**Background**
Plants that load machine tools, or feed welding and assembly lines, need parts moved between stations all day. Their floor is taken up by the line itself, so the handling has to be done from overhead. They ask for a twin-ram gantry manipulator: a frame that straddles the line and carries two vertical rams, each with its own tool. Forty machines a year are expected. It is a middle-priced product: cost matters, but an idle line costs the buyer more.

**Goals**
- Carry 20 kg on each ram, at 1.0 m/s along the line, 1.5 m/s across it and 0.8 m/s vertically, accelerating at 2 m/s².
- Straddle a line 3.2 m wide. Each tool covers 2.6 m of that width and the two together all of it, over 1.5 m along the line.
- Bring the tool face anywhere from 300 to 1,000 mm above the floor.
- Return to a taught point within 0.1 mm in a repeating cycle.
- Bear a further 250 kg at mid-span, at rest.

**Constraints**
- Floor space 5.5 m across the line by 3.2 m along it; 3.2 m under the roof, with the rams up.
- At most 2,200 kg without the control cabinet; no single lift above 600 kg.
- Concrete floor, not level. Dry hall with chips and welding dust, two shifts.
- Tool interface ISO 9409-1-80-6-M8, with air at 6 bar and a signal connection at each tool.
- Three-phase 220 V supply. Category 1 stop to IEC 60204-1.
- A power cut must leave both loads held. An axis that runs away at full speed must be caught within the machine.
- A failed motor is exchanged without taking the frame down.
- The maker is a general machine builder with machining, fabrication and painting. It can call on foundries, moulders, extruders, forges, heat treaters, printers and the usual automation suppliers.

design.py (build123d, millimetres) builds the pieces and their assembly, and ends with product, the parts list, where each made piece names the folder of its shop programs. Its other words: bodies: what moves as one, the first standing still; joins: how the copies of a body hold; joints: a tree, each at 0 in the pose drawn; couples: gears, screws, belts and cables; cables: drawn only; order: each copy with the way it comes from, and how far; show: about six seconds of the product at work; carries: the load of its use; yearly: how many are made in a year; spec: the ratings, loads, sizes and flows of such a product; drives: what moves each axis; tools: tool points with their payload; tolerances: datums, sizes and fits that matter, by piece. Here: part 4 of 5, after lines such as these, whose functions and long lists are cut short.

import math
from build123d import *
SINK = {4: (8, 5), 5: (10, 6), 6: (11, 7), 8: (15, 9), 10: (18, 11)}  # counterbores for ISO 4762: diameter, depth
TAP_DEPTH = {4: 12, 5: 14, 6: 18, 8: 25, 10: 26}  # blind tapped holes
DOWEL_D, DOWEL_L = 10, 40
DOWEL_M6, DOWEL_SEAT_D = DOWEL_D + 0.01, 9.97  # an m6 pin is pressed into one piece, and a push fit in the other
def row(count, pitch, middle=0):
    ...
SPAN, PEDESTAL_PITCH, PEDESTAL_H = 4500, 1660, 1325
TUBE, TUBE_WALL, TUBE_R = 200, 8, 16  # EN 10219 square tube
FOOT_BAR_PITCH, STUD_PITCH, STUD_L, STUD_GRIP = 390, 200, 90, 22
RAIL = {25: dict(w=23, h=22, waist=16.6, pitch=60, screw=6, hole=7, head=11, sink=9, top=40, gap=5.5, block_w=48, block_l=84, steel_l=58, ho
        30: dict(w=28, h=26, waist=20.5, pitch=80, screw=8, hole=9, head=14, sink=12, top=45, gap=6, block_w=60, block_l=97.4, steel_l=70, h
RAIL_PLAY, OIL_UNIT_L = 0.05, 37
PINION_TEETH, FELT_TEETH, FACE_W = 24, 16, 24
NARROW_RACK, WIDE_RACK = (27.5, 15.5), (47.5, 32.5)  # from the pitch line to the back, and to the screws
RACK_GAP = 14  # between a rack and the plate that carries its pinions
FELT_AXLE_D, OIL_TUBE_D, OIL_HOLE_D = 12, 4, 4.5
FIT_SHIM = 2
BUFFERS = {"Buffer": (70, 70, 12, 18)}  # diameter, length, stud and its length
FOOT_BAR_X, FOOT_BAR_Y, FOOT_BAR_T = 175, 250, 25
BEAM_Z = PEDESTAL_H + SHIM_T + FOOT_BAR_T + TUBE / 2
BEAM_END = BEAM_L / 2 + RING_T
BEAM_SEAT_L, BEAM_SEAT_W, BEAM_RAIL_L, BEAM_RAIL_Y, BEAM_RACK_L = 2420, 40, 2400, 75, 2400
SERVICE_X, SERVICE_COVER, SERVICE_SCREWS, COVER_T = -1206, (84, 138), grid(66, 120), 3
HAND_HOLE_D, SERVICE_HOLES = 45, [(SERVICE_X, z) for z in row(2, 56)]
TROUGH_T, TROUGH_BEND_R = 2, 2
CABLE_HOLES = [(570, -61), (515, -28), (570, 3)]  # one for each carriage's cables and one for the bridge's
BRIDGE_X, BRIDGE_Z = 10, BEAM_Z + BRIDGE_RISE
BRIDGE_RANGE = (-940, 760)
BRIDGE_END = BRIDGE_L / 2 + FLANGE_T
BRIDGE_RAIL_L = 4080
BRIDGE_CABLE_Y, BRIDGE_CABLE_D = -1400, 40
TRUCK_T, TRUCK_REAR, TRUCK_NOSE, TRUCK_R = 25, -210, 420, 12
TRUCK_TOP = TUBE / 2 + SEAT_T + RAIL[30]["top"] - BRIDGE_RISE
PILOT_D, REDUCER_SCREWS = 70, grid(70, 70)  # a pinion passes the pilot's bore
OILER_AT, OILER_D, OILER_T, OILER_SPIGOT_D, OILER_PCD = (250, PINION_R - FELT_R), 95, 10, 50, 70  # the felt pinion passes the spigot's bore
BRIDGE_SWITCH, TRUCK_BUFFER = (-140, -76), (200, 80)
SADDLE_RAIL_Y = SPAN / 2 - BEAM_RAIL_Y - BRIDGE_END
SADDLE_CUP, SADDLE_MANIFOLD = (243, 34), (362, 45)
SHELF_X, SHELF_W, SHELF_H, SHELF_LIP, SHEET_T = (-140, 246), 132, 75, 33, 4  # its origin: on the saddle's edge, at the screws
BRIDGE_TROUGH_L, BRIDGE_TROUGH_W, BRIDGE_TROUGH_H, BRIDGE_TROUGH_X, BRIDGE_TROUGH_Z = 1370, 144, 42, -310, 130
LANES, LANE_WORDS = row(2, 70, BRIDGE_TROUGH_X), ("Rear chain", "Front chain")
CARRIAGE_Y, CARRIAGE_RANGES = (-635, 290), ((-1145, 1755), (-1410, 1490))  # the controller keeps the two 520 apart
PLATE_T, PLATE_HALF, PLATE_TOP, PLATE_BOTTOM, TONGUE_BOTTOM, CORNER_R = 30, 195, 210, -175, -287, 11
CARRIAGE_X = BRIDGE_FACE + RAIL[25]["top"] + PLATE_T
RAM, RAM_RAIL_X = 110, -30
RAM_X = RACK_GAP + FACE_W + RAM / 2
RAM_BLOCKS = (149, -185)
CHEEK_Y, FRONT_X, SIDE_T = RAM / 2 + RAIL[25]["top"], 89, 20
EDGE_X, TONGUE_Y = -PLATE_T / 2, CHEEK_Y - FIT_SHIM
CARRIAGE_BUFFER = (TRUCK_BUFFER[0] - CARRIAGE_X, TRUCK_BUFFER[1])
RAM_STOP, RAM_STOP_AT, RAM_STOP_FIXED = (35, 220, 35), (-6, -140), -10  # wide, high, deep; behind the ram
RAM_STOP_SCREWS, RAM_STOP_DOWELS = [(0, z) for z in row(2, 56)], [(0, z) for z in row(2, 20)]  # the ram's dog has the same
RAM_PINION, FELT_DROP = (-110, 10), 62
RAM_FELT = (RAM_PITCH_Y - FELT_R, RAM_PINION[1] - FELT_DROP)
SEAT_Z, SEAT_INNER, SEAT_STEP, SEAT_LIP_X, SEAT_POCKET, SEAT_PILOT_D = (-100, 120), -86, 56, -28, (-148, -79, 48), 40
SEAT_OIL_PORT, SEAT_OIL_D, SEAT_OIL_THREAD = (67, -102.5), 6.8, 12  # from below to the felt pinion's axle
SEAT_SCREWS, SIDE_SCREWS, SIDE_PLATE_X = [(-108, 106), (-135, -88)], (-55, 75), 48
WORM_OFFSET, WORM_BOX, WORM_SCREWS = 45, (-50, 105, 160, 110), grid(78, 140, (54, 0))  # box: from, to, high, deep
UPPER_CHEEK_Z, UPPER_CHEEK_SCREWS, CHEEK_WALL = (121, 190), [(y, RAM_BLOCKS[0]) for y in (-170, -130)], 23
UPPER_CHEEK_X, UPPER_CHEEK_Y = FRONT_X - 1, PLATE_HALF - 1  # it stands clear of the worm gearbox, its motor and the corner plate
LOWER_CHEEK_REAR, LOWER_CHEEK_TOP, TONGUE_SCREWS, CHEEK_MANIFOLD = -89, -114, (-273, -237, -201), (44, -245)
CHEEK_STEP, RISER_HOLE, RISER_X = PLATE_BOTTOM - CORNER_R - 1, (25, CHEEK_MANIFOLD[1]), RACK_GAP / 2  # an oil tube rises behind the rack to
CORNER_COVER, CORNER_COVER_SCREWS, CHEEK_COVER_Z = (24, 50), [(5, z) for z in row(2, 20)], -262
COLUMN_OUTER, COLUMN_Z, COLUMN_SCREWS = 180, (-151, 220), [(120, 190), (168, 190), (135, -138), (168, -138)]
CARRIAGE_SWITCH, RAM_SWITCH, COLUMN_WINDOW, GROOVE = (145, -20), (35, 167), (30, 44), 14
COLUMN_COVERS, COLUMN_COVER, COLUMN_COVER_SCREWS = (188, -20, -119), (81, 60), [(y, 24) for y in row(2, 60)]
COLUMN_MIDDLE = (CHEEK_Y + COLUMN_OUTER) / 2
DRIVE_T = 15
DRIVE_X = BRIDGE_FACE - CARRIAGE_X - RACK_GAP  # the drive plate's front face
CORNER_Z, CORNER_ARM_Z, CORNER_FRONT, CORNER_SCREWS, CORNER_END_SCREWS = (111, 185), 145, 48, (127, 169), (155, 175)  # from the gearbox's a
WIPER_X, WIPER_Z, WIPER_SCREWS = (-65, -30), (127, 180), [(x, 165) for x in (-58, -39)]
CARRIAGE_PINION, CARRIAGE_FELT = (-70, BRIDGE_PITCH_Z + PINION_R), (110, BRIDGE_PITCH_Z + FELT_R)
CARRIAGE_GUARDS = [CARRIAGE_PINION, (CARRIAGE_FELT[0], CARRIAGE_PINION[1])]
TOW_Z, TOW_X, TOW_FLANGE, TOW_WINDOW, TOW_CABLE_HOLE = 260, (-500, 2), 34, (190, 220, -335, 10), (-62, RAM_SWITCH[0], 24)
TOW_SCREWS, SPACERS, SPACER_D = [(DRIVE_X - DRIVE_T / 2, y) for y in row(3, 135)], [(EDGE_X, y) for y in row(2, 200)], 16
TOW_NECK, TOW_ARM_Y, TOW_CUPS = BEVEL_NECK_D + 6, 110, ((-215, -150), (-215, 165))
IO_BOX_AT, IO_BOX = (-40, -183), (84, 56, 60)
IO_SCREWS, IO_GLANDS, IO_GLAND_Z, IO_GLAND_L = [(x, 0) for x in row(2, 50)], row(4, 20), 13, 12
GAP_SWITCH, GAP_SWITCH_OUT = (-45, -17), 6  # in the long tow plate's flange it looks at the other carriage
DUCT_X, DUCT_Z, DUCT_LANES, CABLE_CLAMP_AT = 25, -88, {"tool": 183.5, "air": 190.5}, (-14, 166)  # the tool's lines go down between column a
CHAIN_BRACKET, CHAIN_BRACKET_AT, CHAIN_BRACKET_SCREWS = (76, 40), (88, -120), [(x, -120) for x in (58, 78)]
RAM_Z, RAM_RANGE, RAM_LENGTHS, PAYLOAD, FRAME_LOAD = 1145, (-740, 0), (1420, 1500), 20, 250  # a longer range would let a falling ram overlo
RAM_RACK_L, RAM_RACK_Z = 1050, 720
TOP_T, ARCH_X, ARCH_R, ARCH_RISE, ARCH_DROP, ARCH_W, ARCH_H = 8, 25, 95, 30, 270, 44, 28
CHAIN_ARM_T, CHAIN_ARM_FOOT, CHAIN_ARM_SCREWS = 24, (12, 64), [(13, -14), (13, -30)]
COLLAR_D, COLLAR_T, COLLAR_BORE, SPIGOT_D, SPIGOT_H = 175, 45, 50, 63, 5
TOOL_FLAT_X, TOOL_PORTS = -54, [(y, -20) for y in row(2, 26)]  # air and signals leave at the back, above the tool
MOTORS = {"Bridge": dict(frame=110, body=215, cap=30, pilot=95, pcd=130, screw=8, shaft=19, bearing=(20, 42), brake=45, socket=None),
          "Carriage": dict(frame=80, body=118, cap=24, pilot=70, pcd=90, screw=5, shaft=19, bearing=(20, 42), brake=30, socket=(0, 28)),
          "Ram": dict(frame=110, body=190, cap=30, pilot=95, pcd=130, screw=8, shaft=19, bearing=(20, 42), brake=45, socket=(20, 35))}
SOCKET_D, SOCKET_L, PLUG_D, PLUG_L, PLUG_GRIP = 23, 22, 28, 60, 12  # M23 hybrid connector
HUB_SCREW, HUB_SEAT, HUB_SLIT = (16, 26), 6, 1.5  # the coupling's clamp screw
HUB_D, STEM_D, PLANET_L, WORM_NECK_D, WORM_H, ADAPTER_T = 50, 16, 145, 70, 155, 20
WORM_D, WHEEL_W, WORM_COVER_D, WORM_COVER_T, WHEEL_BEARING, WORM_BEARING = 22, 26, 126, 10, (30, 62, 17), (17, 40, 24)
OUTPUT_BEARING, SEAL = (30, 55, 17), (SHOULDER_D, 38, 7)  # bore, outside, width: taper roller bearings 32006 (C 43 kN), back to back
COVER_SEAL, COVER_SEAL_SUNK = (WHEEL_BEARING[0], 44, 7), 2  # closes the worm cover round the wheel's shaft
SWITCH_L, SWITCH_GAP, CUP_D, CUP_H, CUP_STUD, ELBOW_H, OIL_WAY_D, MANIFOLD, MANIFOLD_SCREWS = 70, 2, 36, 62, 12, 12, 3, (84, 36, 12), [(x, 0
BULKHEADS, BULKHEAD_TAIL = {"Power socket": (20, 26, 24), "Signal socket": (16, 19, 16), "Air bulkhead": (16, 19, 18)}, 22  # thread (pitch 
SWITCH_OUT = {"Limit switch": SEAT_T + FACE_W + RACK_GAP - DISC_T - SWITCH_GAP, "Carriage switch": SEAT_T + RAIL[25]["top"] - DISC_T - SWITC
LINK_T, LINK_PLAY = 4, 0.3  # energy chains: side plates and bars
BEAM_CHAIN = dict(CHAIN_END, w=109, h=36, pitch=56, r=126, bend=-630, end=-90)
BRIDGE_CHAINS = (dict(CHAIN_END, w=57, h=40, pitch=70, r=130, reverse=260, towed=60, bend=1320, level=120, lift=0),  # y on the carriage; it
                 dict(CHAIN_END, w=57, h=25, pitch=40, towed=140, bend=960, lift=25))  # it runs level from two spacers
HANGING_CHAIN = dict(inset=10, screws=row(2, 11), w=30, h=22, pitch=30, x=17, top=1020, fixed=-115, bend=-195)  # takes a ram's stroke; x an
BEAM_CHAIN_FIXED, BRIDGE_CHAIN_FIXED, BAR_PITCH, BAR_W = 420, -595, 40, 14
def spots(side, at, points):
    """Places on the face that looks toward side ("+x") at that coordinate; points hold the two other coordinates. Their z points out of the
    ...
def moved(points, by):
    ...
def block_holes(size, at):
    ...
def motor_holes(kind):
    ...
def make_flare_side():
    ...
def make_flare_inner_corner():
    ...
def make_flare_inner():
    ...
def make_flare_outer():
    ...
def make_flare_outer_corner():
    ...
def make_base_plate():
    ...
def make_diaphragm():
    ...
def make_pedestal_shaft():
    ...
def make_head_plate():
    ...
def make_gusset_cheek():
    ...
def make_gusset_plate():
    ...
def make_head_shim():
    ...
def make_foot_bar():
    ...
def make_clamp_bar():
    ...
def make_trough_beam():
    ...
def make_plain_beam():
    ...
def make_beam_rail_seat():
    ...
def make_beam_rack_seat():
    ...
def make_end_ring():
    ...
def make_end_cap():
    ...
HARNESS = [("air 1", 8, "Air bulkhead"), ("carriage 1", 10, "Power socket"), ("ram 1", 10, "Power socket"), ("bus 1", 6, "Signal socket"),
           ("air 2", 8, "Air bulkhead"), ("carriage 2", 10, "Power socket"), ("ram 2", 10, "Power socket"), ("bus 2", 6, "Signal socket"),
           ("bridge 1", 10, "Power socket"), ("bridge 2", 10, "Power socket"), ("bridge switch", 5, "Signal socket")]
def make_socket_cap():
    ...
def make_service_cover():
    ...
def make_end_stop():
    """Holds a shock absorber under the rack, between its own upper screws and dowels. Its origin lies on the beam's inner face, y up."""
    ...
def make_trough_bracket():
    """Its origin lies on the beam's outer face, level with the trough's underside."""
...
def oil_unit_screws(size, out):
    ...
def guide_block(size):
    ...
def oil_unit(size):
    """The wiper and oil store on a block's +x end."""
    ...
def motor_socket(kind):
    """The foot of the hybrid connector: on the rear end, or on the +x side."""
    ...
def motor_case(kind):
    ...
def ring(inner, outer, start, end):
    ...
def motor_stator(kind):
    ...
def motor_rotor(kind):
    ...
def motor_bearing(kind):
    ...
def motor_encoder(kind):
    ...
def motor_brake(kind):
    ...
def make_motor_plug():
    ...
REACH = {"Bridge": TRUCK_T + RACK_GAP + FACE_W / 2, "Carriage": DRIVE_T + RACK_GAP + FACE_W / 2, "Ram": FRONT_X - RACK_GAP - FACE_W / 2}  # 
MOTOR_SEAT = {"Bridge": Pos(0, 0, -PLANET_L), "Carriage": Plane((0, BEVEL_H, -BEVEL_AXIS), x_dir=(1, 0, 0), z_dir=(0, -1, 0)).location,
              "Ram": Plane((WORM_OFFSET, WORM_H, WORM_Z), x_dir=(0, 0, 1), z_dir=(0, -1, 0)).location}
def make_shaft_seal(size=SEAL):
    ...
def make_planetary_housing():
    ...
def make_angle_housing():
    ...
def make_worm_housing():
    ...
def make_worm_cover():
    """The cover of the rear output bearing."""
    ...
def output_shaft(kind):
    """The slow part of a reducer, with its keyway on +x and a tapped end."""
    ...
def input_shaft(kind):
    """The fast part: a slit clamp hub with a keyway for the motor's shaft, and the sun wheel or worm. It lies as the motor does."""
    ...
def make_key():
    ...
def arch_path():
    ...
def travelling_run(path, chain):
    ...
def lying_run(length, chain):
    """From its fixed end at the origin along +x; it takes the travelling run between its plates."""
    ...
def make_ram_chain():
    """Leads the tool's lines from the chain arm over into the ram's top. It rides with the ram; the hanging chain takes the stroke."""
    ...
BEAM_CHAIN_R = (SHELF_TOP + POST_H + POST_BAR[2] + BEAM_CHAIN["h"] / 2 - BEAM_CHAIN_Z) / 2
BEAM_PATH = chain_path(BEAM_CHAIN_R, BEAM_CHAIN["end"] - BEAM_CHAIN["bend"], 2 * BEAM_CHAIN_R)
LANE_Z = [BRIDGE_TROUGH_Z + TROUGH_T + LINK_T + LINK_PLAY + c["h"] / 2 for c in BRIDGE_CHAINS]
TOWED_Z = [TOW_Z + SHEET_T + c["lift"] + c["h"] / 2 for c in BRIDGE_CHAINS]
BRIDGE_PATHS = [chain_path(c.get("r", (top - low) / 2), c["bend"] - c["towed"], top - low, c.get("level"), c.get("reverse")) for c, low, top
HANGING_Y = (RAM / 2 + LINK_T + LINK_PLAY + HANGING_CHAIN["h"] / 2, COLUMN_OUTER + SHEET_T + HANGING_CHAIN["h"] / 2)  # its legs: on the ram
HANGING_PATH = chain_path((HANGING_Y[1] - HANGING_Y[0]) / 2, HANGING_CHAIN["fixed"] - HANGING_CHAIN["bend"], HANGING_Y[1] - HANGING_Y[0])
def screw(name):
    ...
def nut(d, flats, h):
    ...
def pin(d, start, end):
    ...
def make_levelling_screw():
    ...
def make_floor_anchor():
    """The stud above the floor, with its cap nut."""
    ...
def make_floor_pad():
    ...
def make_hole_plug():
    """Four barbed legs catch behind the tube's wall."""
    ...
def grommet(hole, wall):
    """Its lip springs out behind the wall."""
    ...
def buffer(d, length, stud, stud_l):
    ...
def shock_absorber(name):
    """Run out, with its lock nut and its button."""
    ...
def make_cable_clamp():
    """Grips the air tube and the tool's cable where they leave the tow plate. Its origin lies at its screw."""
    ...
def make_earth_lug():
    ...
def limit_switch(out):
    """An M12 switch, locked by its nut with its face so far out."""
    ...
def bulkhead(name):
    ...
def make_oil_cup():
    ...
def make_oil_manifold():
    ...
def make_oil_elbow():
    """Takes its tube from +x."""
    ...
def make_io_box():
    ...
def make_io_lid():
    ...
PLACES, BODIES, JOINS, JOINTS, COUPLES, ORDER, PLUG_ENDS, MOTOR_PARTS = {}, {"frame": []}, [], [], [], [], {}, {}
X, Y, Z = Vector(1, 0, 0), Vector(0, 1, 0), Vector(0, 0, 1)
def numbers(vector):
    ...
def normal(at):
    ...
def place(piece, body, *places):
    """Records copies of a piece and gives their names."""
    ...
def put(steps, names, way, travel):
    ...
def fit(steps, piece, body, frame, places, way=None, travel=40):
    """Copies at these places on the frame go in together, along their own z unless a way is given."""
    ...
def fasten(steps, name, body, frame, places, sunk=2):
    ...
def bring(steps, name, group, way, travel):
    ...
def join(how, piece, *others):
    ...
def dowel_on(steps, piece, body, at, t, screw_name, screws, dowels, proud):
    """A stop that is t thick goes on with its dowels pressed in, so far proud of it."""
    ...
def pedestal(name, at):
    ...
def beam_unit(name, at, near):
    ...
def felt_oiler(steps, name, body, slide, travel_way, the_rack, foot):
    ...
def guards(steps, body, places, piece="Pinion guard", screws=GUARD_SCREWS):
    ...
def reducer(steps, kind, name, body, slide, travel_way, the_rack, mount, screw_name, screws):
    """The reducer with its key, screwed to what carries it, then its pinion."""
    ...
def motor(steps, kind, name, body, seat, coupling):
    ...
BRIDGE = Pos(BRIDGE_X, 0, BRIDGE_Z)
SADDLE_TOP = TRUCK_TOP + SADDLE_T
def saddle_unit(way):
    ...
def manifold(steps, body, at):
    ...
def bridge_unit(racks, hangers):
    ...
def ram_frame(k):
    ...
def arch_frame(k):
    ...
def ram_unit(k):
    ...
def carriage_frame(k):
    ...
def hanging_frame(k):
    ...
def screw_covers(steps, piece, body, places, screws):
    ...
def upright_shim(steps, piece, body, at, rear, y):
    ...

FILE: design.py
def carriage_unit(k, bridge_rack):
    body, ram, at, o = f"carriage {k + 1}", f"ram {k + 1}", carriage_frame(k), ORDER
    sunk = FRONT_X - SINK[8][1]
    plate = []
    fit(plate, "Carriage plate", body, at, [Location()])
    fit(plate, "Carriage switch", body, at, spots("-x", -PLATE_T, [CARRIAGE_SWITCH]), travel=50)
    fit(plate, "Ram switch", body, at, spots("+x", 0, [RAM_SWITCH]), travel=50)
    stop, (_, high, deep) = at * spots("+x", 0, [RAM_STOP_AT])[0], RAM_STOP
    dowel_on(plate, "Ram stop", body, stop, deep, "Cap M10x45", *(moved(points, (0, RAM_STOP_FIXED)) for points in (RAM_STOP_SCREWS, RAM_STOP_DOWELS)), 18)
    fit(plate, "Ram shock absorber", body, stop, spots("+y", high / 2, [(0, deep / 2)]), travel=70)
    fit(plate, "Rise shock absorber", body, stop, spots("-y", -high / 2, [(0, deep / 2)]), travel=60)
    screw_covers(plate, "Corner cover", body, [at * p for p in ON_PLATE], CORNER_COVER_SCREWS)
    bring(o, body + " plate", plate, X, 80)
    fasten(o, "Cap M6x30", body, at, spots("+x", -SINK[6][1], CARRIAGE_BLOCK_SCREWS))
    fit(o, "Upper cheek", body, at, [Location()], X)
    fit(o, "Guide column", body, at, [Location()], X)
    fasten(o, "Cap M8x100", body, at, spots("+x", UPPER_CHEEK_X - SINK[8][1], UPPER_CHEEK_SCREWS) + spots("+x", sunk, COLUMN_SCREWS))
    screw_covers(o, "Column cover", body, [at * p for p in spots("+x", FRONT_X, [(COLUMN_MIDDLE, z) for z in COLUMN_COVERS])], COLUMN_COVER_SCREWS)
    fit(o, "Chain bracket", body, at, spots("-y", COLUMN_OUTER + SHEET_T, [CHAIN_BRACKET_AT]), Y)
    fasten(o, "Button M5x12", body, at, spots("+y", COLUMN_OUTER + SHEET_T, CHAIN_BRACKET_SCREWS))
    ram_rack = ram_unit(k)  # it hangs in the hoist until its motor is on and the brake is proved
    for side, way in (("-y", -1), ("+y", 1)):
        outer = way * (CHEEK_Y + CHEEK_WALL)
        fasten(o, "Cap M6x30", body, at, spots(side, outer, UPPER_BLOCK_SCREWS), 80)
        upright_shim(o, "Cheek shim", body, at, -PLATE_T, way * (CHEEK_Y - FIT_SHIM / 2))
        fit(o, "Lower cheek", body, at, [Plane.XZ.offset(CHEEK_Y if way < 0 else -outer).location], -Z, 200)
        fasten(o, "Cap M8x40", body, at, spots(side, outer, [(EDGE_X, z) for z in TONGUE_SCREWS]))
        fasten(o, "Cap M6x30", body, at, spots(side, outer, LOWER_BLOCK_SCREWS))
        manifold(o, body, at * spots(side, outer, [CHEEK_MANIFOLD])[0])
        front = at * spots("+x", FRONT_X, [(way * (CHEEK_Y + CHEEK_WALL / 2 - CORNER_COVER_SCREWS[0][0]), CHEEK_COVER_Z)])[0]
        screw_covers(o, "Corner cover", body, [front * Rot(0, 0, 90 - 90 * way)], CORNER_COVER_SCREWS)
    tow_chain("Hanging chain", HANGING_CHAIN, body, hanging_frame(k), HANGING_PATH, "Button M5x8")
    upright_shim(o, "Seat shim", body, at, SEAT_LIP_X, -PLATE_HALF - FIT_SHIM / 2)
    seat = []
    fit(seat, "Gearbox seat", body, at, [Location()])
    ram_drive = reducer(seat, "Ram", ram, body, ram, -Z, ram_rack, at * Plane((FRONT_X, *RAM_PINION), x_dir=-Y, z_dir=-X).location, "Cap M8x120", spots("-z", SINK[8][1] - WORM_BOX[3], WORM_SCREWS))
    felt_oiler(seat, ram, body, ram, -Z, ram_rack, at * spots("-x", 2 * RACK_GAP + FACE_W, [RAM_FELT])[0])
    fit(seat, "Oil elbow", body, at, [Plane((*SEAT_OIL_PORT, SEAT_Z[0]), x_dir=-Y, z_dir=-Z).location])
    bring(o, ram + " drive", seat, -Y, 200)
    fasten(o, "Cap M8x100", body, at, spots("+x", sunk, SEAT_SCREWS))
    fit(o, "Side plate", body, at, [Pos(0, PLATE_HALF, 0)], Y)
    for side, way in (("-y", -1), ("+y", 1)):
        fasten(o, "Cap M8x25", body, at, spots(side, way * (CARRIAGE_HALF - SINK[8][1]), [(EDGE_X, z) for z in SIDE_SCREWS]), 12)
        for up in (1, -1):
            corner = lambda y: Plane((0, way * y, RAM_PINION[1]), x_dir=X, z_dir=Y * -up).location
            on_face = lambda y, points: spots(side, way * y, [(x, RAM_PINION[1] + up * z) for x, z in points])
            fit(o, "Corner plate", body, at, [corner(PLATE_HALF + SIDE_T / 2)], Y * way)
            fasten(o, "Button M8x35", body, at, on_face(CARRIAGE_HALF, [(EDGE_X, z) for z in CORNER_SCREWS]))
            fit(o, "Wiper", body, at, [corner(CARRIAGE_HALF + COVER_T / 2)], Y * way)
            fasten(o, "Button M5x10", body, at, on_face(CARRIAGE_HALF + COVER_T, WIPER_SCREWS))
    fit(o, "Buffer", body, at, spots("+y", CARRIAGE_HALF, [CARRIAGE_BUFFER]))
    drive = []
    fit(drive, "Drive plate", body, at, [Pos(DRIVE_X, 0, 0)])
    travel_drive = reducer(drive, "Carriage", body, body, body, Y, bridge_rack, at * spots("+x", DRIVE_X - DRIVE_T, [CARRIAGE_PINION])[0], "Cap M8x30", spots("+z", DRIVE_T, REDUCER_SCREWS))
    felt_oiler(drive, body, body, body, Y, bridge_rack, at * spots("+x", DRIVE_X, [CARRIAGE_FELT])[0])
    guards(drive, body, [at * Plane((DRIVE_X, *p), x_dir=-Y, z_dir=X).location for p in CARRIAGE_GUARDS])
    bring(o, body + " drive", drive, Z, 200)
    fasten(o, "Cap M6x25", body, at, spots("-x", DRIVE_X - DRIVE_T, DRIVE_SCREWS))
    fit(o, "Spacer", body, at, spots("+z", PLATE_TOP, SPACERS))
    tow, top, box = [], TOW_Z + SHEET_T, at * Pos(*IO_BOX_AT, TOW_Z + SHEET_T)
    deck, = fit(tow, ("Long", "Short")[k] + " tow plate", body, at, [Pos(0, 0, TOW_Z)])
    join("snap", deck, *fit(tow, "Deck grommet", body, at, spots("+z", top, [TOW_CABLE_HOLE[:2]])))
    put(tow, place("IO box", body, box) + place("IO box lid", body, box * Pos(0, 0, IO_BOX[2])), Z, 40)
    fasten(tow, "Button M5x10", body, box, spots("-z", -SHEET_T, IO_SCREWS))
    fit(tow, "Oil cup", body, at, spots("+z", top, [TOW_CUPS[k]]))
    fit(tow, "Nut M8", body, at, spots("-z", TOW_Z, [TOW_CUPS[k]]), travel=15)
    fit(tow, "Cable clamp", body, at, spots("+z", top, [CABLE_CLAMP_AT]))
    fasten(tow, "Button M5x16", body, at, spots("+z", top + LINK_T, [CABLE_CLAMP_AT]))
    fit(tow, "Nut M5", body, at, spots("-z", TOW_Z, [CABLE_CLAMP_AT]), travel=15)
    if k == 0:
        fit(tow, "Gap switch", body, at * Pos(0, 0, TOW_Z), spots("+y", CARRIAGE_HALF, [GAP_SWITCH]), travel=SWITCH_L)
    bring(o, body + " tow plate", tow, Z, 200)
    fasten(o, "Button M6x16", body, at, spots("+z", top, TOW_SCREWS))
    fasten(o, "Cap M8x70", body, at, spots("+z", top, SPACERS))
    motor(o, "Carriage", body, body, *travel_drive)
    motor(o, "Ram", ram, body, *ram_drive)


def lay_chain(steps, word, chain, body, at):
    ends = [(0, y) for y in chain["screws"]]
    fit(steps, word + " lying run", body, at, [Location()], travel=80)
    fasten(steps, "Button M5x12", body, at, spots("+z", LINK_T, ends))
    fit(steps, "Nut M5", body, at, spots("-z", -TROUGH_T, ends), travel=10)


def tow_chain(word, chain, body, at, path, screw_name):
    fit(ORDER, word + " travelling run", body, at, [Location()], Plane(at).y_dir, 100)
    fasten(ORDER, screw_name, body, at, spots("+y", path.position_at(0).Y - chain["h"] / 2 + LINK_T, [(chain["inset"], z) for z in chain["screws"]]), chain["h"] + 8)


BEAMS = [Location((0, way * SPAN / 2, BEAM_Z), (0, 0, 90 + 90 * way)) for way in (-1, 1)]
BEAM_CHAIN_AT = BRIDGE * Plane((BEAM_CHAIN["end"], BEAM_CHAIN_Y, BEAM_CHAIN_Z), x_dir=-X, z_dir=Y).location
BRIDGE_CHAINS_AT = [BRIDGE * Plane((LANES[k], CARRIAGE_Y[k] + BRIDGE_CHAINS[k]["towed"], LANE_Z[k]), x_dir=Y, z_dir=X).location for k in range(2)]
BEAM_LYING_L = BEAM_CHAIN_FIXED - BRIDGE_X - BEAM_CHAIN["bend"]
BRIDGE_LYING_L = [CARRIAGE_Y[k] + BRIDGE_CHAINS[k]["bend"] - BRIDGE_CHAIN_FIXED for k in range(2)]
HANGING_LYING_L = RAM_Z + RAM_RANGE[1] + HANGING_CHAIN["top"] - BRIDGE_Z - HANGING_CHAIN["bend"]


def copies(name, piece):
    return [at * piece for at in PLACES[name]]


def lay_out():
    for k, (beam, x) in enumerate((beam, x) for beam in BEAMS for x in row(2, PEDESTAL_PITCH)):
        pedestal(f"pedestal {k + 1}", beam * Pos(x, 0, -BEAM_Z))
    beam_racks = [beam_unit("near beam", BEAMS[0], True), beam_unit("far beam", BEAMS[1], False)]
    hangers = saddle_unit(-1) + saddle_unit(1)
    JOINTS.append({"name": "bridge", "type": "slide", "on": "frame", "moves": "bridge", "at": numbers(BRIDGE.position), "axis": [1, 0, 0], "range": BRIDGE_RANGE})
    bridge_rack = bridge_unit(beam_racks, hangers)
    for k in range(2):
        carriage, ram, other = f"carriage {k + 1}", f"ram {k + 1}", 1 - k
        JOINTS.append({"name": carriage, "type": "slide", "on": "bridge", "moves": carriage, "at": numbers(carriage_frame(k).position), "axis": [0, 1, 0], "range": CARRIAGE_RANGES[k],
                       "after": {f"carriage {other + 1}": CARRIAGE_RANGES[other][other]}})
        JOINTS.append({"name": ram, "type": "slide", "on": carriage, "moves": ram, "at": numbers((ram_frame(k) * Pos(0, 0, BRIDGE_Z - RAM_Z)).position), "axis": [0, 0, 1], "range": RAM_RANGE})
        carriage_unit(k, bridge_rack)
    tow_chain("Beam chain", BEAM_CHAIN, "bridge", BEAM_CHAIN_AT, BEAM_PATH, "Button M5x10")
    fit(ORDER, "Chain spacer", "carriage 2", carriage_frame(1), spots("+z", TOW_Z + SHEET_T, tow_chain_screws(1)))
    for k, (word, screw_name) in enumerate(zip(LANE_WORDS, ("Button M5x16", "Button M5x40"))):
        tow_chain(word, BRIDGE_CHAINS[k], f"carriage {k + 1}", BRIDGE_CHAINS_AT[k], BRIDGE_PATHS[k], screw_name)
        fit(ORDER, "Nut M5", f"carriage {k + 1}", carriage_frame(k), spots("-z", TOW_Z, tow_chain_screws(k)), travel=15)


lay_out()

# ================================================================ cables and hoses: the whole way of each
CABLE_D = {name: d for name, d, _ in HARNESS}
CABLE_GAP, BEND_RATIO, BUNDLE_PITCH, SENSOR_D, TOOL_CABLE_D, TOOL_LINE_ACROSS = 0.4, 3.1, 11, 4, 5, 4
BUNDLE_AT, BUNDLE_Z, SPINE_X = (-13, -2168), 1665, -136  # down beside the tow posts, over the saddle, and behind the bridge
DECK_LANES = {"air": 112, "ram": -121}  # y of the runs over a tow plate


def side_by_side(names):
    """Where each cable of a flat row lies, from the row's middle."""
    widths = [CABLE_D[name] + CABLE_GAP for name in names]
    return {name: sum(widths[:k]) + widths[k] / 2 - sum(widths) / 2 for k, name in enumerate(names)}


def point(body, at, way):
    return [body, numbers(Vector(at)), numbers(Vector(way).normalized())]


def bends(body, d, frame, *corners):
    """Points along straight runs between corners on the frame, each corner rounded to the cable's bend radius."""
    corners = [(frame * Pos(c)).position for c in corners]
    ways = [(b - a).normalized() for a, b in zip(corners, corners[1:])]
    points = [point(body, corners[0], ways[0])]
    for corner, before, after in zip(corners[1:], ways, ways[1:]):
        half = math.radians(before.get_angle(after)) / 2
        reach = max(BEND_RATIO * d * math.tan(half), d)
        points += [point(body, corner - before * reach, before), point(body, corner + after * reach, after)]
    return points + [point(body, corners[-1], ways[-1])]


def in_chain(body, frame, path, across):
    """Points along a chain's middle line, from the path's end back to just before its start."""
    marks = [0]
    for edge in path.order_edges():
        count = 4 if edge.geom_type == GeomType.CIRCLE and edge.length > edge.radius else 1
        marks += [min(1, marks[-1] + edge.length / path.length * (k + 1) / count) for k in range(count)]
    return [point(body, (frame * Pos(path.position_at(t) + Z * across)).position, frame.position - (frame * Pos(path.tangent_at(t))).position) for t in marks[:0:-1]]


def to_bridge(name, group, k):
    """From the socket through the beam and its chain to the bundle over the saddle; gives the points, the corners so far on the bridge, and the last one's y and z."""
    d, across = CABLE_D[name], side_by_side(CABLE_D)[name]
    y, low, top = BEAM_CHAIN_Y + across, BRIDGE_Z + BEAM_CHAIN_Z, BRIDGE_Z + BEAM_CHAIN_Z + 2 * BEAM_CHAIN_R
    points = [point("frame", PLUG_ENDS["base " + name].position, X)]
    points += bends("frame", d, Location(), (300 - BEAM_END, y, BEAM_Z), (CABLE_HOLES[group][0], y, BEAM_Z), (CABLE_HOLES[group][0], y, low), (BEAM_CHAIN_FIXED, y, low))
    points += in_chain("bridge", BEAM_CHAIN_AT, BEAM_PATH, across)
    x, bundle_y, z = BUNDLE_AT[0] - group * BUNDLE_PITCH, BUNDLE_AT[1] - k * BUNDLE_PITCH, BUNDLE_Z + group * BUNDLE_PITCH
    return points, [(BEAM_CHAIN_AT.position.X, y, top), (x, y, top), (x, bundle_y, top - k * BUNDLE_PITCH), (x, bundle_y, z)], bundle_y, z


def cable(d, points):
    return {"d": d, "finish": "black rubber", "through": points}


def oil_tubes(k):
    """The tubes of a truck, and those of a carriage."""
    (cup_x, cup_y), (felt_x, felt_z), nose, under, inside = SADDLE_CUP, OILER_AT, TRUCK_NOSE - 60, TRUCK_TOP - ELBOW_H / 2, -OILER_T - ELBOW_H / 2
    truck = [[(cup_x + 8, cup_y, under), (nose, cup_y, under), (nose, cup_y, felt_z), (nose, inside, felt_z), (felt_x + 8, inside, felt_z)],  # round the nose, flat along the inner face
             [(*SADDLE_MANIFOLD, SADDLE_TOP), (*SADDLE_MANIFOLD, TRUCK_TOP - 15), (SADDLE_MANIFOLD[0], SADDLE_RAIL_Y - RAIL[30]["block_w"] / 2, TRUCK_TOP - 15)]]
    (x, y), (felt_y, felt_z), (block_x, block_z), (port_x, port_y) = TOW_CUPS[k], CARRIAGE_FELT, CHEEK_MANIFOLD, SEAT_OIL_PORT
    port_z, outside = SEAT_Z[0] - ELBOW_H / 2, -CHEEK_Y - CHEEK_WALL - MANIFOLD[2] / 2
    near, far, store = CHEEK_Y - 13, CHEEK_Y - 7, RAM_BLOCKS[0] - (RAIL[25]["block_l"] + OIL_UNIT_L) / 2
    riser = [(RISER_HOLE[0], CHEEK_Y + CHEEK_WALL, block_z), (RISER_HOLE[0], far, block_z), (RISER_X, near, block_z + 40), (RISER_X, near, SEAT_STEP + 5),
             (RISER_X, far, store), (RAM_X + RAM_RAIL_X + 1 - RAIL[25]["block_w"] / 2, far, store)]
    carriage = [[(x, y, TOW_Z + SHEET_T - CUP_STUD), (x, y, felt_z), (x, felt_y, felt_z), (DRIVE_X - 12, felt_y, felt_z)],  # behind the reducer
                [(port_x, outside, block_z + MANIFOLD[1] / 2), (port_x, outside, port_z), (port_x, port_y - 8, port_z)],
                *[[(block_x, way * (CHEEK_Y + CHEEK_WALL), block_z), (block_x, way * (CHEEK_Y - 14), block_z), (block_x, way * (CHEEK_Y - 14), RAM_BLOCKS[1] - RAIL[25]["block_l"] / 2)] for way in (-1, 1)],
                *[[(x, way * y, z) for x, y, z in riser] for way in (-1, 1)]]
    return ([cable(OIL_TUBE_D, bends("bridge", OIL_TUBE_D, BRIDGE, *[(x, (2 * k - 1) * (BRIDGE_END + y), z) for x, y, z in corners])) for corners in truck]
            + [cable(OIL_TUBE_D, bends(f"carriage {k + 1}", OIL_TUBE_D, carriage_frame(k), *corners)) for corners in carriage])


def bridge_cable(k, name):
    d, x, drop = CABLE_D[name], SPINE_X - 12 * k, 60 - BRIDGE_END
    points, corners, y, z = to_bridge(name, 2, k)
    corners += [(x, y, z), (x, drop, z)]
    if name in PLUG_ENDS:
        entry = BRIDGE_CABLE_Y + 12 * k - 6
        corners += [(x, drop, BRIDGE_Z), (x, entry, BRIDGE_Z), (BRIDGE_X, entry, BRIDGE_Z), PLUG_ENDS[name].position]
    else:
        at, level = BRIDGE_X + BRIDGE_SWITCH[0], BRIDGE_Z + BRIDGE_SWITCH[1]
        corners += [(x, drop, BRIDGE_Z), (at, drop, level), (at, SWITCH_L - SWITCH_OUT["Limit switch"] - BRIDGE_END - TRUCK_T, level)]
    return cable(d, points + bends("bridge", d, Location(), *corners))


def through_duct(name, z, across):
    """Corners through the clamp on the tow plate, down the duct and over to the hanging chain's fixed end."""
    x, y = RAM_X + HANGING_CHAIN["x"] + across, DUCT_LANES[name]
    return [(DUCT_X, y, z), (DUCT_X, y, DUCT_Z), (x, HANGING_Y[1], DUCT_Z), (x, HANGING_Y[1], HANGING_CHAIN["fixed"])]


def down_the_ram(n, d, across, port):
    """Round the hanging chain and up to the chain arm, then through the ram's chain and its hollow to a port of the tool flange."""
    body, at, x, arm = f"ram {n + 1}", ram_frame(n), ARCH_X + across, RAM_LENGTHS[n] - ARCH_DROP
    leg, under, (port_y, port_z) = (HANGING_CHAIN["x"] + across, HANGING_Y[0]), arm - CHAIN_ARM_T - 10, port
    points = [point(on, where, -Vector(way)) for on, where, way in in_chain(f"carriage {n + 1}", hanging_frame(n), HANGING_PATH, across)[::-1]]
    points += bends(body, d, at, (*leg, HANGING_CHAIN["top"]), (*leg, arm - 100), (x, 125, under), (x, 2 * ARCH_R, under), (x, 2 * ARCH_R, arm - 1))
    points += in_chain(body, arch_frame(n), arch_path(), across)
    return points + bends(body, d, at, (x, 0, RAM_LENGTHS[n]), (x, 0, 250), (-5, port_y, 50), (-5, port_y, port_z - COLLAR_T), (TOOL_FLAT_X + BULKHEAD_TAIL, port_y, port_z - COLLAR_T))


def carriage_cables(n):
    body, at, names = f"carriage {n + 1}", carriage_frame(n), [name for name, _, _ in HARNESS[4 * n:4 * n + 4]]
    local = lambda name: (at.inverse() * PLUG_ENDS[name]).position
    deck, gland_y = TOW_Z + SHEET_T + IO_GLAND_Z, IO_BOX_AT[1] + IO_BOX[1] / 2 + IO_GLAND_L
    travel_plug, ram_plug, towed = local(names[1]), local(names[2]), BRIDGE_CHAINS[n]["towed"]
    ends = [(40, [(travel_plug.X, DECK_LANES["air"], deck), (DRIVE_X, DUCT_LANES["air"], deck), *through_duct("air", deck, -TOOL_LINE_ACROSS)]),
            (56, [(travel_plug.X, travel_plug.Y + 35, deck), travel_plug + (0, 35, deck - travel_plug.Z + 80), travel_plug + Y * 35, travel_plug]),
            (80, [(TOW_WINDOW[2], DECK_LANES["ram"], deck), (TOW_CUPS[0][0], DECK_LANES["ram"], ram_plug.Z), ram_plug - X * 60, ram_plug]),
            (95, [(TOW_WINDOW[2], IO_BOX_AT[1], deck), (IO_BOX_AT[0] - IO_BOX[0] / 2 - IO_GLAND_L, IO_BOX_AT[1], deck)])]
    cables = []
    for k, (name, (run, rest)) in enumerate(zip(names, ends)):
        d, across = CABLE_D[name], -side_by_side(names)[name]
        x, floor = BRIDGE_X + LANES[n] + across, BRIDGE_Z + BRIDGE_TROUGH_Z + TROUGH_T + 9
        points, corners, y, z = to_bridge(name, n, k)
        points += bends("bridge", d, Location(), *corners, (x, y, z), (x, -2000, z), (x, -1850, floor), (x, BRIDGE_CHAIN_FIXED - 200, floor),
                        (x, BRIDGE_CHAIN_FIXED - 60, BRIDGE_Z + LANE_Z[n]), (x, BRIDGE_CHAIN_FIXED, BRIDGE_Z + LANE_Z[n]))
        points += in_chain(body, BRIDGE_CHAINS_AT[n], BRIDGE_PATHS[n], across)
        points += bends(body, d, at, *[(LANES[n] - CARRIAGE_X + across, y, TOWED_Z[n]) for y in (towed, towed - run)], *rest)
        cables.append(cable(d, points + (down_the_ram(n, d, -TOOL_LINE_ACROSS, TOOL_PORTS[0]) if k == 0 else [])))
    glands, (hole_x, hole_y, _) = [IO_BOX_AT[0] + x for x in IO_GLANDS], TOW_CABLE_HOLE
    to_gland = lambda k, x, y: [(x, y, deck), (glands[k], gland_y + 30, deck), (glands[k], gland_y, deck)]
    (y, z), under = CARRIAGE_SWITCH, TOW_Z - 26
    cables.append(cable(SENSOR_D, bends(body, SENSOR_D, at, (SWITCH_L - SWITCH_OUT["Carriage switch"] - PLATE_T, y, z), (GROOVE - 3, y, z), (GROOVE - 3, y, under),
                                        (hole_x - 5, y, under), (hole_x - 5, hole_y, under), *to_gland(0, hole_x - 5, hole_y))))
    cables.append(cable(SENSOR_D, bends(body, SENSOR_D, at, (SWITCH_OUT["Ram switch"] - SWITCH_L, *RAM_SWITCH), (hole_x + 5, *RAM_SWITCH), *to_gland(1, hole_x + 5, RAM_SWITCH[0]))))
    if n == 0:
        x, z = GAP_SWITCH[0], TOW_Z + GAP_SWITCH[1]
        cables.append(cable(SENSOR_D, bends(body, SENSOR_D, at, (x, CARRIAGE_HALF + GAP_SWITCH_OUT - SWITCH_L, z), (x, 110, z), (hole_x, 80, z), (hole_x, hole_y - 6, z), *to_gland(2, hole_x, hole_y - 6))))
    tool = bends(body, TOOL_CABLE_D, at, (glands[3], gland_y, deck), (glands[3], 0, deck), (IO_BOX_AT[0], DECK_LANES["air"], deck), (IO_BOX_AT[0], DUCT_LANES["tool"], deck), *through_duct("tool", deck, TOOL_LINE_ACROSS))
    return cables + [cable(TOOL_CABLE_D, tool + down_the_ram(n, TOOL_CABLE_D, TOOL_LINE_ACROSS, TOOL_PORTS[1]))]


if __name__ == "__main__":
    assembly = Compound(children=[
        *copies("Base plate", make_base_plate()),  # Base plate
        *copies("Flare side", make_flare_side()),  # Flare side
        *copies("Flare inner corner", make_flare_inner_corner()),  # Flare inner corner
        *copies("Flare inner", make_flare_inner()),  # Flare inner
        *copies("Flare outer corner", make_flare_outer_corner()),  # Flare outer corner
        *copies("Flare outer", make_flare_outer()),  # Flare outer
        *copies("Diaphragm", make_diaphragm()),  # Diaphragm
        *copies("Pedestal shaft", make_pedestal_shaft()),  # Pedestal shaft
        *copies("Head plate", make_head_plate()),  # Head plate
        *copies("Gusset cheek", make_gusset_cheek()),  # Gusset cheek
        *copies("Gusset plate", make_gusset_plate()),  # Gusset plate
        *copies("Levelling screw", make_levelling_screw()),  # Levelling screw
        *copies("Floor pad", make_floor_pad()),  # Floor pad
        *copies("Floor anchor", make_floor_anchor()),  # Floor anchor
        *copies("Thin nut M24", nut(24, 36, 12)),  # Thin nut M24
        *copies("Washer M24", ring(25, 44, 0, 4)),  # Washer M24
        *copies("Nut M24", nut(24, 36, 21.5)),  # Nut M24
        *copies("Head shim", make_head_shim()),  # Head shim
        *copies("Trough beam", make_trough_beam()),  # Trough beam
        *copies("End ring", make_end_ring()),  # End ring
        *copies("Beam rail seat", make_beam_rail_seat()),  # Beam rail seat
        *copies("Beam rack seat", make_beam_rack_seat()),  # Beam rack seat
        *copies("Clamp bar", make_clamp_bar()),  # Clamp bar
        *copies("Hole plug", make_hole_plug()),  # Hole plug
        *copies("Foot bar", make_foot_bar()),  # Foot bar
        *copies("Stud M16x90", pin(16, -STUD_L, 0)),  # Stud M16x90
        *copies("Beam rail", profile_rail(30, BEAM_RAIL_L)),  # Beam rail
        *copies("Beam rack", rack(BEAM_RACK_L, NARROW_RACK)),  # Beam rack
        *copies("Guide block 30", guide_block(30)),  # Guide block 30
        *copies("Oil unit 30", oil_unit(30)),  # Oil unit 30
        *copies("End stop", make_end_stop()),  # End stop
        *copies("Shock absorber", shock_absorber("Shock absorber")),  # Shock absorber
        *copies("Socket cap", make_socket_cap()),  # Socket cap
        *copies("End cap", make_end_cap()),  # End cap
        *copies("Power socket", bulkhead("Power socket")),  # Power socket
        *copies("Signal socket", bulkhead("Signal socket")),  # Signal socket
        *copies("Air bulkhead", bulkhead("Air bulkhead")),  # Air bulkhead
        *copies("Service cover", make_service_cover()),  # Service cover
        *copies("Trip disc", make_end_disc()),  # Trip disc
        *copies("Trough bracket", make_trough_bracket()),  # Trough bracket
        *copies("Washer M16", ring(17, 30, 0, 3)),  # Washer M16
        *copies("Nut M16", nut(16, 24, 14.8)),  # Nut M16
        *copies("Plain beam", make_plain_beam()),  # Plain beam
        *copies("Truck saddle", make_truck_saddle()),  # Truck saddle
        *copies("Rack sweeper", make_rack_sweeper()),  # Rack sweeper
        *copies("Buffer block", make_buffer_block()),  # Buffer block
        *copies("Buffer", buffer(*BUFFERS["Buffer"])),  # Buffer
        *copies("Rise shock absorber", shock_absorber("Rise shock absorber")),  # Rise shock absorber
        *copies("Ram stop", make_ram_stop()),  # Ram stop
        *copies("Ram shock absorber", shock_absorber("Ram shock absorber")),  # Ram shock absorber
        *copies("Earth lug", make_earth_lug()),  # Earth lug
        *copies("Oil cup", make_oil_cup()),  # Oil cup
        *copies("Oil manifold", make_oil_manifold()),  # Oil manifold
        *copies("Tow shelf", make_tow_shelf()),  # Tow shelf
        *copies("Tow post", make_tow_post()),  # Tow post
        *copies("Tow bar", make_tow_bar()),  # Tow bar
        *copies("Bridge beam", make_bridge_beam()),  # Bridge beam
        *copies("Near motor bay", make_near_motor_bay()),  # Near motor bay
        *copies("Far motor bay", make_far_motor_bay()),  # Far motor bay
        *copies("Bay cover", make_bay_cover()),  # Bay cover
        *copies("Bridge flange", make_bridge_flange()),  # Bridge flange
        *copies("Upper seat", make_upper_seat()),  # Upper seat
        *copies("Lower seat", make_lower_seat()),  # Lower seat
        *copies("Bridge rail", profile_rail(25, BRIDGE_RAIL_L)),  # Bridge rail
        *copies("Bridge rack", rack(BRIDGE_RAIL_L, WIDE_RACK)),  # Bridge rack
        *copies("Guide block 25", guide_block(25)),  # Guide block 25
        *copies("Oil unit 25", oil_unit(25)),  # Oil unit 25
        *copies("Bridge grommet", grommet(BRIDGE_CABLE_D, TUBE_WALL)),  # Bridge grommet
        *copies("Beam grommet", grommet(HAND_HOLE_D, TUBE_WALL)),  # Beam grommet
        *copies("Deck grommet", grommet(TOW_CABLE_HOLE[2], SHEET_T)),  # Deck grommet
        *copies("Truck plate", make_truck_plate()),  # Truck plate
        *copies("Truck shim", make_truck_shim()),  # Truck shim
        *copies("Pinion", make_pinion()),  # Pinion
        *copies("Bridge reducer output", output_shaft("Bridge")),  # Bridge reducer output
        *copies("Bridge reducer input", input_shaft("Bridge")),  # Bridge reducer input

        *copies("Bridge reducer housing", make_planetary_housing()),  # Bridge reducer housing
        *copies("Key", make_key()),  # Key
        *copies("End disc", make_end_disc()),  # End disc
        *copies("Bridge motor rotor", motor_rotor("Bridge")),  # Bridge motor rotor
        *copies("Bridge motor case", motor_case("Bridge")),  # Bridge motor case
        *copies("Bridge motor stator", motor_stator("Bridge")),  # Bridge motor stator
        *copies("Bridge motor encoder", motor_encoder("Bridge")),  # Bridge motor encoder
        *copies("Bridge motor brake", motor_brake("Bridge")),  # Bridge motor brake
        *copies("Motor plug", make_motor_plug()),  # Motor plug
        *copies("Oiler flange", make_oiler_flange()),  # Oiler flange
        *copies("Oil elbow", make_oil_elbow()),  # Oil elbow
        *copies("Pinion guard", make_pinion_guard()),  # Pinion guard
        *copies("Felt guard", make_felt_guard()),  # Felt guard
        *copies("Felt pinion", make_felt_pinion()),  # Felt pinion
        *copies("Felt axle", make_felt_axle()),  # Felt axle
        *copies("Limit switch", limit_switch(SWITCH_OUT["Limit switch"])),  # Limit switch
        *copies("Dowel 10x40", pin(DOWEL_M6, 0, DOWEL_L)),  # Dowel 10x40
        *copies("Trough arm", make_trough_arm()),  # Trough arm
        *copies("Bridge trough", make_bridge_trough()),  # Bridge trough
        *copies("Carriage plate", make_carriage_plate()),  # Carriage plate
        *copies("Carriage switch", limit_switch(SWITCH_OUT["Carriage switch"])),  # Carriage switch
        *copies("Ram switch", limit_switch(SWITCH_OUT["Ram switch"])),  # Ram switch
        *copies("Gap switch", limit_switch(GAP_SWITCH_OUT)),  # Gap switch
        *copies("Upper cheek", make_upper_cheek()),  # Upper cheek
        *copies("Guide column", make_guide_column()),  # Guide column
        *copies("Column cover", make_column_cover()),  # Column cover
        *copies("Corner cover", make_corner_cover()),  # Corner cover
        *copies("Chain bracket", make_chain_bracket()),  # Chain bracket
        *copies("Short ram profile", make_short_ram_profile()),  # Short ram profile
        *copies("Short ram rail", profile_rail(25, ram_rail(RAM_LENGTHS[0])[0])),  # Short ram rail
        *copies("Drop stop", make_drop_stop()),  # Drop stop
        *copies("Ram dog", make_ram_dog()),  # Ram dog
        *copies("Ram rack", rack(RAM_RACK_L, WIDE_RACK)),  # Ram rack
        *copies("Collar", make_collar()),  # Collar
        *copies("Collar pad", make_collar_pad()),  # Collar pad
        *copies("Tool flange", make_tool_flange()),  # Tool flange
        *copies("Ram cap", make_ram_cap()),  # Ram cap
        *copies("Chain arm", make_chain_arm()),  # Chain arm
        *copies("Ram chain", make_ram_chain()),  # Ram chain
        *copies("Lower cheek", make_lower_cheek()),  # Lower cheek
        *copies("Cheek shim", make_cheek_shim()),  # Cheek shim
        *copies("Gearbox seat", make_gearbox_seat()),  # Gearbox seat
        *copies("Seat shim", make_seat_shim()),  # Seat shim
        *copies("Ram reducer output", output_shaft("Ram")),  # Ram reducer output
        *copies("Ram reducer input", input_shaft("Ram")),  # Ram reducer input
        *copies("Ram reducer housing", make_worm_housing()),  # Ram reducer housing
        *copies("Bridge motor bearing", motor_bearing("Bridge")),  # Bridge motor bearing
        *copies("Bridge reducer seal", make_shaft_seal()),  # Bridge reducer seal
        *copies("Carriage motor bearing", motor_bearing("Carriage")),  # Carriage motor bearing
        *copies("Carriage reducer seal", make_shaft_seal()),  # Carriage reducer seal
        *copies("Ram motor bearing", motor_bearing("Ram")),  # Ram motor bearing
        *copies("Ram reducer seal", make_shaft_seal()),  # Ram reducer seal
        *copies("Bridge reducer bearing", ring(*OUTPUT_BEARING[:2], 0, OUTPUT_BEARING[2])),  # Bridge reducer bearing
        *copies("Carriage reducer bearing", ring(*OUTPUT_BEARING[:2], 0, OUTPUT_BEARING[2])),  # Carriage reducer bearing
        *copies("Worm cover", make_worm_cover()),  # Worm cover
        *copies("Worm cover seal", make_shaft_seal(COVER_SEAL)),  # Worm cover seal
        *copies("Wheel bearing", ring(*WHEEL_BEARING[:2], 0, WHEEL_BEARING[2])),  # Wheel bearing
        *copies("Worm bearing", ring(*WORM_BEARING[:2], 0, WORM_BEARING[2])),  # Worm bearing
        *copies("Side plate", make_side_plate()),  # Side plate
        *copies("Corner plate", make_corner_plate()),  # Corner plate
        *copies("Wiper", make_wiper()),  # Wiper
        *copies("Drive plate", make_drive_plate()),  # Drive plate
        *copies("Carriage reducer output", output_shaft("Carriage")),  # Carriage reducer output
        *copies("Carriage reducer input", input_shaft("Carriage")),  # Carriage reducer input
        *copies("Carriage reducer housing", make_angle_housing()),  # Carriage reducer housing
        *copies("Spacer", ring(8.4, SPACER_D, 0, TOW_Z - PLATE_TOP)),  # Spacer
        *copies("Long tow plate", make_long_tow_plate()),  # Long tow plate
        *copies("IO box", make_io_box()),  # IO box
        *copies("IO box lid", make_io_lid()),  # IO box lid
        *copies("Cable clamp", make_cable_clamp()),  # Cable clamp
        *copies("Carriage motor rotor", motor_rotor("Carriage")),  # Carriage motor rotor
        *copies("Carriage motor case", motor_case("Carriage")),  # Carriage motor case
        *copies("Carriage motor stator", motor_stator("Carriage")),  # Carriage motor stator
        *copies("Carriage motor encoder", motor_encoder("Carriage")),  # Carriage motor encoder
        *copies("Carriage motor brake", motor_brake("Carriage")),  # Carriage motor brake
        *copies("Ram motor rotor", motor_rotor("Ram")),  # Ram motor rotor
        *copies("Ram motor case", motor_case("Ram")),  # Ram motor case
        *copies("Ram motor stator", motor_stator("Ram")),  # Ram motor stator
        *copies("Ram motor encoder", motor_encoder("Ram")),  # Ram motor encoder
        *copies("Ram motor brake", motor_brake("Ram")),  # Ram motor brake
        *copies("Long ram profile", make_long_ram_profile()),  # Long ram profile
        *copies("Long ram rail", profile_rail(25, ram_rail(RAM_LENGTHS[1])[0])),  # Long ram rail
        *copies("Short tow plate", make_short_tow_plate()),  # Short tow plate
        *copies("Rear beam trough", make_rear_beam_trough()),  # Rear beam trough
        *copies("Front beam trough", make_front_beam_trough()),  # Front beam trough
        *copies("Beam chain lying run", lying_run(BEAM_LYING_L, BEAM_CHAIN)),  # Beam chain lying run
        *copies("Nut M5", nut(5, 8, 4.7)),  # Nut M5
        *copies("Nut M8", nut(8, 13, 6.8)),  # Nut M8
        *copies("Beam chain travelling run", travelling_run(BEAM_PATH, BEAM_CHAIN)),  # Beam chain travelling run
        *copies("Rear chain lying run", lying_run(BRIDGE_LYING_L[0], BRIDGE_CHAINS[0])),  # Rear chain lying run
        *copies("Rear chain travelling run", travelling_run(BRIDGE_PATHS[0], BRIDGE_CHAINS[0])),  # Rear chain travelling run
        *copies("Front chain lying run", lying_run(BRIDGE_LYING_L[1], BRIDGE_CHAINS[1])),  # Front chain lying run
        *copies("Front chain travelling run", travelling_run(BRIDGE_PATHS[1], BRIDGE_CHAINS[1])),  # Front chain travelling run
        *copies("Chain spacer", ring(5.3, 10, 0, BRIDGE_CHAINS[1]["lift"])),  # Chain spacer
        *copies("Hanging chain lying run", lying_run(HANGING_LYING_L, HANGING_CHAIN)),  # Hanging chain lying run
        *copies("Hanging chain travelling run", travelling_run(HANGING_PATH, HANGING_CHAIN)),  # Hanging chain travelling run
        *copies("Button screw M4x10", screw("Button screw M4x10")),  # Button screw M4x10
        *copies("Button screw M5x8", screw("Button screw M5x8")),  # Button screw M5x8
        *copies("Button screw M5x10", screw("Button screw M5x10")),  # Button screw M5x10
        *copies("Button screw M5x12", screw("Button screw M5x12")),  # Button screw M5x12
        *copies("Button screw M5x16", screw("Button screw M5x16")),  # Button screw M5x16
        *copies("Button screw M5x40", screw("Button screw M5x40")),  # Button screw M5x40
        *copies("Button screw M6x12", screw("Button screw M6x12")),  # Button screw M6x12
        *copies("Button screw M6x16", screw("Button screw M6x16")),  # Button screw M6x16
        *copies("Button screw M6x20", screw("Button screw M6x20")),  # Button screw M6x20
        *copies("Button screw M6x40", screw("Button screw M6x40")),  # Button screw M6x40
        *copies("Button screw M8x12", screw("Button screw M8x12")),  # Button screw M8x12
        *copies("Button screw M8x16", screw("Button screw M8x16")),  # Button screw M8x16
        *copies("Button screw M8x35", screw("Button screw M8x35")),  # Button screw M8x35
        *copies("Cap screw M4x40", screw("Cap screw M4x40")),  # Cap screw M4x40
        *copies("Cap screw M5x16", screw("Cap screw M5x16")),  # Cap screw M5x16
        *copies("Cap screw M5x25", screw("Cap screw M5x25")),  # Cap screw M5x25
        *copies("Cap screw M6x22", screw("Cap screw M6x22")),  # Cap screw M6x22
        *copies("Cap screw M6x25", screw("Cap screw M6x25")),  # Cap screw M6x25
        *copies("Cap screw M6x30", screw("Cap screw M6x30")),  # Cap screw M6x30
        *copies("Cap screw M6x50", screw("Cap screw M6x50")),  # Cap screw M6x50
        *copies("Cap screw M8x25", screw("Cap screw M8x25")),  # Cap screw M8x25
        *copies("Cap screw M8x30", screw("Cap screw M8x30")),  # Cap screw M8x30
        *copies("Cap screw M8x35", screw("Cap screw M8x35")),  # Cap screw M8x35
        *copies("Cap screw M8x40", screw("Cap screw M8x40")),  # Cap screw M8x40
        *copies("Cap screw M8x50", screw("Cap screw M8x50")),  # Cap screw M8x50
        *copies("Cap screw M8x70", screw("Cap screw M8x70")),  # Cap screw M8x70
        *copies("Cap screw M8x100", screw("Cap screw M8x100")),  # Cap screw M8x100
        *copies("Cap screw M8x120", screw("Cap screw M8x120")),  # Cap screw M8x120
        *copies("Cap screw M10x45", screw("Cap screw M10x45")),  # Cap screw M10x45
        *copies("Cap screw M12x45", screw("Cap screw M12x45")),  # Cap screw M12x45
        *copies("Flat screw M8x16", screw("Flat screw M8x16")),  # Flat screw M8x16
        *copies("Flat screw M8x20", screw("Flat screw M8x20")),  # Flat screw M8x20
    ])

# ================================================================ the product
PALE, BLACK, RED, GREY, BARE, BRIGHT, PLASTIC = "#d5dbd3 paint", "#151515 paint", "#b3202a paint", "#3c3e42 paint", "anodised aluminium", "steel", "black plastic"
S235, S355, CASE_STEEL, ALUMINIUM, EXTRUDED = "mild steel S235", "structural steel S355", "case-hardening steel 16MnCr5", "aluminium 6061-T6", "aluminium 6063-T6"
PITCH = {4: 0.7, 5: 0.8, 6: 1, 8: 1.25, 12: 1.75, 24: 3}
STANDARD = {"Cap": "ISO4762", "Button": "ISO7380", "Flat": "ISO10642"}
GUIDE = {size: f"profile rail guide {size} with ball carriages and oil units, {rating} kN" for size, rating in ((25, 26.5), (30, 38.7))}
MOTOR_NAMES = {"Bridge": "AC servo motor, 110 frame, 220 V 1.5 kW 4.8 N m 3000 rpm, 6.3 kg cm2, with absolute encoder and 24 V spring brake 6 N m",
               "Carriage": "AC servo motor, 80 frame, 220 V 1 kW 3.2 N m 3000 rpm (6000 at most), 2.1 kg cm2, with absolute encoder and 24 V spring brake 3.8 N m",
               "Ram": "AC servo motor, 110 frame, 220 V 1 kW 3.2 N m 3000 rpm, with absolute encoder and 24 V spring brake 6 N m"}
MOTOR_GRAMS = {"Bridge": (2200, 2800, 1600, 100, 1100), "Carriage": (850, 1200, 900, 80, 500), "Ram": (2000, 2200, 1300, 100, 1100)}  # case, stator, rotor, encoder, brake
REDUCER_NAMES = {"Bridge": "flanged planetary reducer size 90, 10:1, 90 N m", "Carriage": "right-angle planetary reducer size 90, 8:1, 80 N m", "Ram": "servo worm reducer size 45, 10:1, 70 N m"}
REDUCER_GRAMS = {"Bridge": (3300, 1200, 350), "Carriage": (4200, 850, 450), "Ram": (5200, 1700, 600)}  # housing, output, input
FOOT_NAME = "hollow levelling foot M24 with 80 mm pad, 30 kN, and its M12 bonded floor anchor"
SWITCH_NAME = "inductive limit switch M12x1, 24 V PNP normally closed, 4 mm range"


def made(material, finish, *names):
    return {name: {"folder": name.lower().replace(" ", "_"), "material": material, "finish": finish} for name in names}


def bought(name, material, finish, grams=None, threads=()):
    return {"bought": name, "material": material, "finish": finish, **({"grams": grams} if grams else {}), **({"threads": list(threads)} if threads else {})}


def tapped(places, d, depth, pitch=None):
    return [{"male": False, "d": d, "pitch": pitch or PITCH[d], "from": numbers(p.position), "to": numbers(p.position - normal(p) * depth)} for p in places]


def threaded(d, start, end, pitch=None, on=Location()):
    return [{"male": True, "d": d, "pitch": pitch or PITCH[d], "from": numbers((on * Pos(0, 0, start)).position), "to": numbers((on * Pos(0, 0, end)).position)}]


def drive_pieces(kind):
    m, (case, stator, rotor, encoder, brake), (housing, output, coupling) = MOTORS[kind], MOTOR_GRAMS[kind], REDUCER_GRAMS[kind]
    flange = tapped([MOTOR_SEAT[kind] * p for p in spots("-z", 0, motor_holes(kind))], m["screw"], ADAPTER_T)
    face = tapped(spots("+z", 0, REDUCER_SCREWS), 8, 18) if kind == "Carriage" else []
    return {f"{kind} motor case": bought(MOTOR_NAMES[kind], ALUMINIUM, BLACK, case, threaded(SOCKET_D, SOCKET_L, SOCKET_L - PLUG_GRIP, 1, motor_socket(kind))),
            f"{kind} motor stator": bought(MOTOR_NAMES[kind], "electrical steel M270-35A", "copper", stator),
            f"{kind} motor rotor": bought(MOTOR_NAMES[kind], "steel C45", BRIGHT, rotor),
            f"{kind} motor bearing": bought(MOTOR_NAMES[kind], "bearing steel 100Cr6", BRIGHT, 75),
            f"{kind} reducer seal": bought(REDUCER_NAMES[kind], "rubber NBR", "black rubber", 8),
            f"{kind} motor encoder": bought(MOTOR_NAMES[kind], "PBT-GF30", "green plastic", encoder),
            f"{kind} motor brake": bought(MOTOR_NAMES[kind], "steel C45", "blackened steel", brake),
            f"{kind} reducer housing": bought(REDUCER_NAMES[kind], "aluminium A356", "aluminium", housing, flange + face),
            f"{kind} reducer output": bought(REDUCER_NAMES[kind], "alloy steel 42CrMo4", BRIGHT, output, tapped(spots("+z", REACH[kind] + FACE_W / 2 - 0.5, [(0, 0)]), 8, 19)),
            f"{kind} reducer input": bought(REDUCER_NAMES[kind], "alloy steel 42CrMo4", BRIGHT, coupling, tapped(spots("-y", HUB_SLIT / 2, [HUB_SCREW]), 5, 15))}


def guide_pieces(size, *rails):
    s = RAIL[size]
    return {**{rail: bought(GUIDE[size], "bearing steel 100Cr6", BRIGHT) for rail in rails},
            f"Guide block {size}": bought(GUIDE[size], "bearing steel 100Cr6", BRIGHT, threads=tapped(spots("+z", s["top"], block_holes(size, (0, 0))), s["screw"], s["deep"]) + tapped(oil_unit_screws(size, 0), 4, TAP_DEPTH[4])),
            f"Oil unit {size}": bought(GUIDE[size], "acetal (POM)", PLASTIC)}


def chain_pieces(word, chain):
    name = f"energy chain {chain['w']} x {chain['h']}, pitch {chain['pitch']}, with end brackets" + (f" and reverse bend R{chain['reverse']}" if "reverse" in chain else "")
    return {f"{word} {run} run": bought(name, "PA6-GF30", PLASTIC) for run in ("lying", "travelling")}


def drive(joint, motor_name, rated, peak, speed):
    return {"joint": joint, "by": MOTOR_PARTS[motor_name], "rated": rated, "peak": peak, "speed": speed, "brake": True}


def oil_way(elbow, axle):
    """From an elbow's mouth to the cross hole in a felt pinion's axle."""
    mouth, end = PLACES["Oil elbow"][elbow] * Pos(5, 0, ELBOW_H / 2), PLACES["Felt axle"][axle] * Pos(FELT_AXLE_D / 2 - 2, 0, 0)
    return {"of": "oil", "bar": 1, "in": numbers(mouth.position), "out": numbers(end.position), "bore": OIL_WAY_D - 1}


product = {
    "name": "Twin-ram truss gantry manipulator",
    "yearly": 40,
    "pieces": {
        **made(S235, PALE, "Base plate", "Flare side", "Flare inner corner", "Flare inner", "Flare outer corner", "Flare outer", "Diaphragm", "Head plate", "Gusset cheek", "Gusset plate"),
        **made(S355, PALE, "Pedestal shaft", "Trough beam", "Plain beam", "Bridge beam", "Near motor bay", "Far motor bay"),
        **made(S235, PALE, "End ring", "Bridge flange", "Beam rail seat", "Beam rack seat", "Upper seat", "Lower seat", "Truck plate", "Truck saddle", "Bay cover", "Pinion guard", "Felt guard"),
        "Foot bar": {"folder": "foot_bar", "material": S235, "finish": PALE, "threads": tapped(spots("-z", 0, [(0, y) for y in row(2, STUD_PITCH)]), 16, FOOT_BAR_T, 2)},
        **made(S235, BLACK, "Head shim", "Clamp bar", "End stop", "End cap", "Socket cap", "Service cover", "Trough bracket", "Rear beam trough", "Front beam trough", "Trough arm", "Bridge trough"),
        **made(S235, BLACK, "Tow shelf", "Tow post", "Tow bar", "Long tow plate", "Short tow plate", "Column cover", "Corner cover", "Chain bracket", "Wiper", "Ram cap"),
        **made(S235, "blackened steel", "Buffer block", "Rack sweeper", "Drop stop", "Ram stop", "Ram dog", "End disc", "Oiler flange", "Truck shim", "Seat shim", "Cheek shim"),
        "Trip disc": {"folder": "end_disc", "material": S235, "finish": "blackened steel"},
        **made(CASE_STEEL, BRIGHT, "Pinion"),
        **made(ALUMINIUM, RED, "Carriage plate", "Upper cheek", "Lower cheek", "Guide column", "Corner plate"),
        **made(ALUMINIUM, BLACK, "Drive plate", "Chain arm"),
        **made(ALUMINIUM, GREY, "Collar", "Collar pad"),
        **made(ALUMINIUM, BARE, "Gearbox seat", "Side plate", "Tool flange"),
        **made(EXTRUDED, BARE, "Short ram profile", "Long ram profile"),
        **drive_pieces("Bridge"), **drive_pieces("Carriage"), **drive_pieces("Ram"),
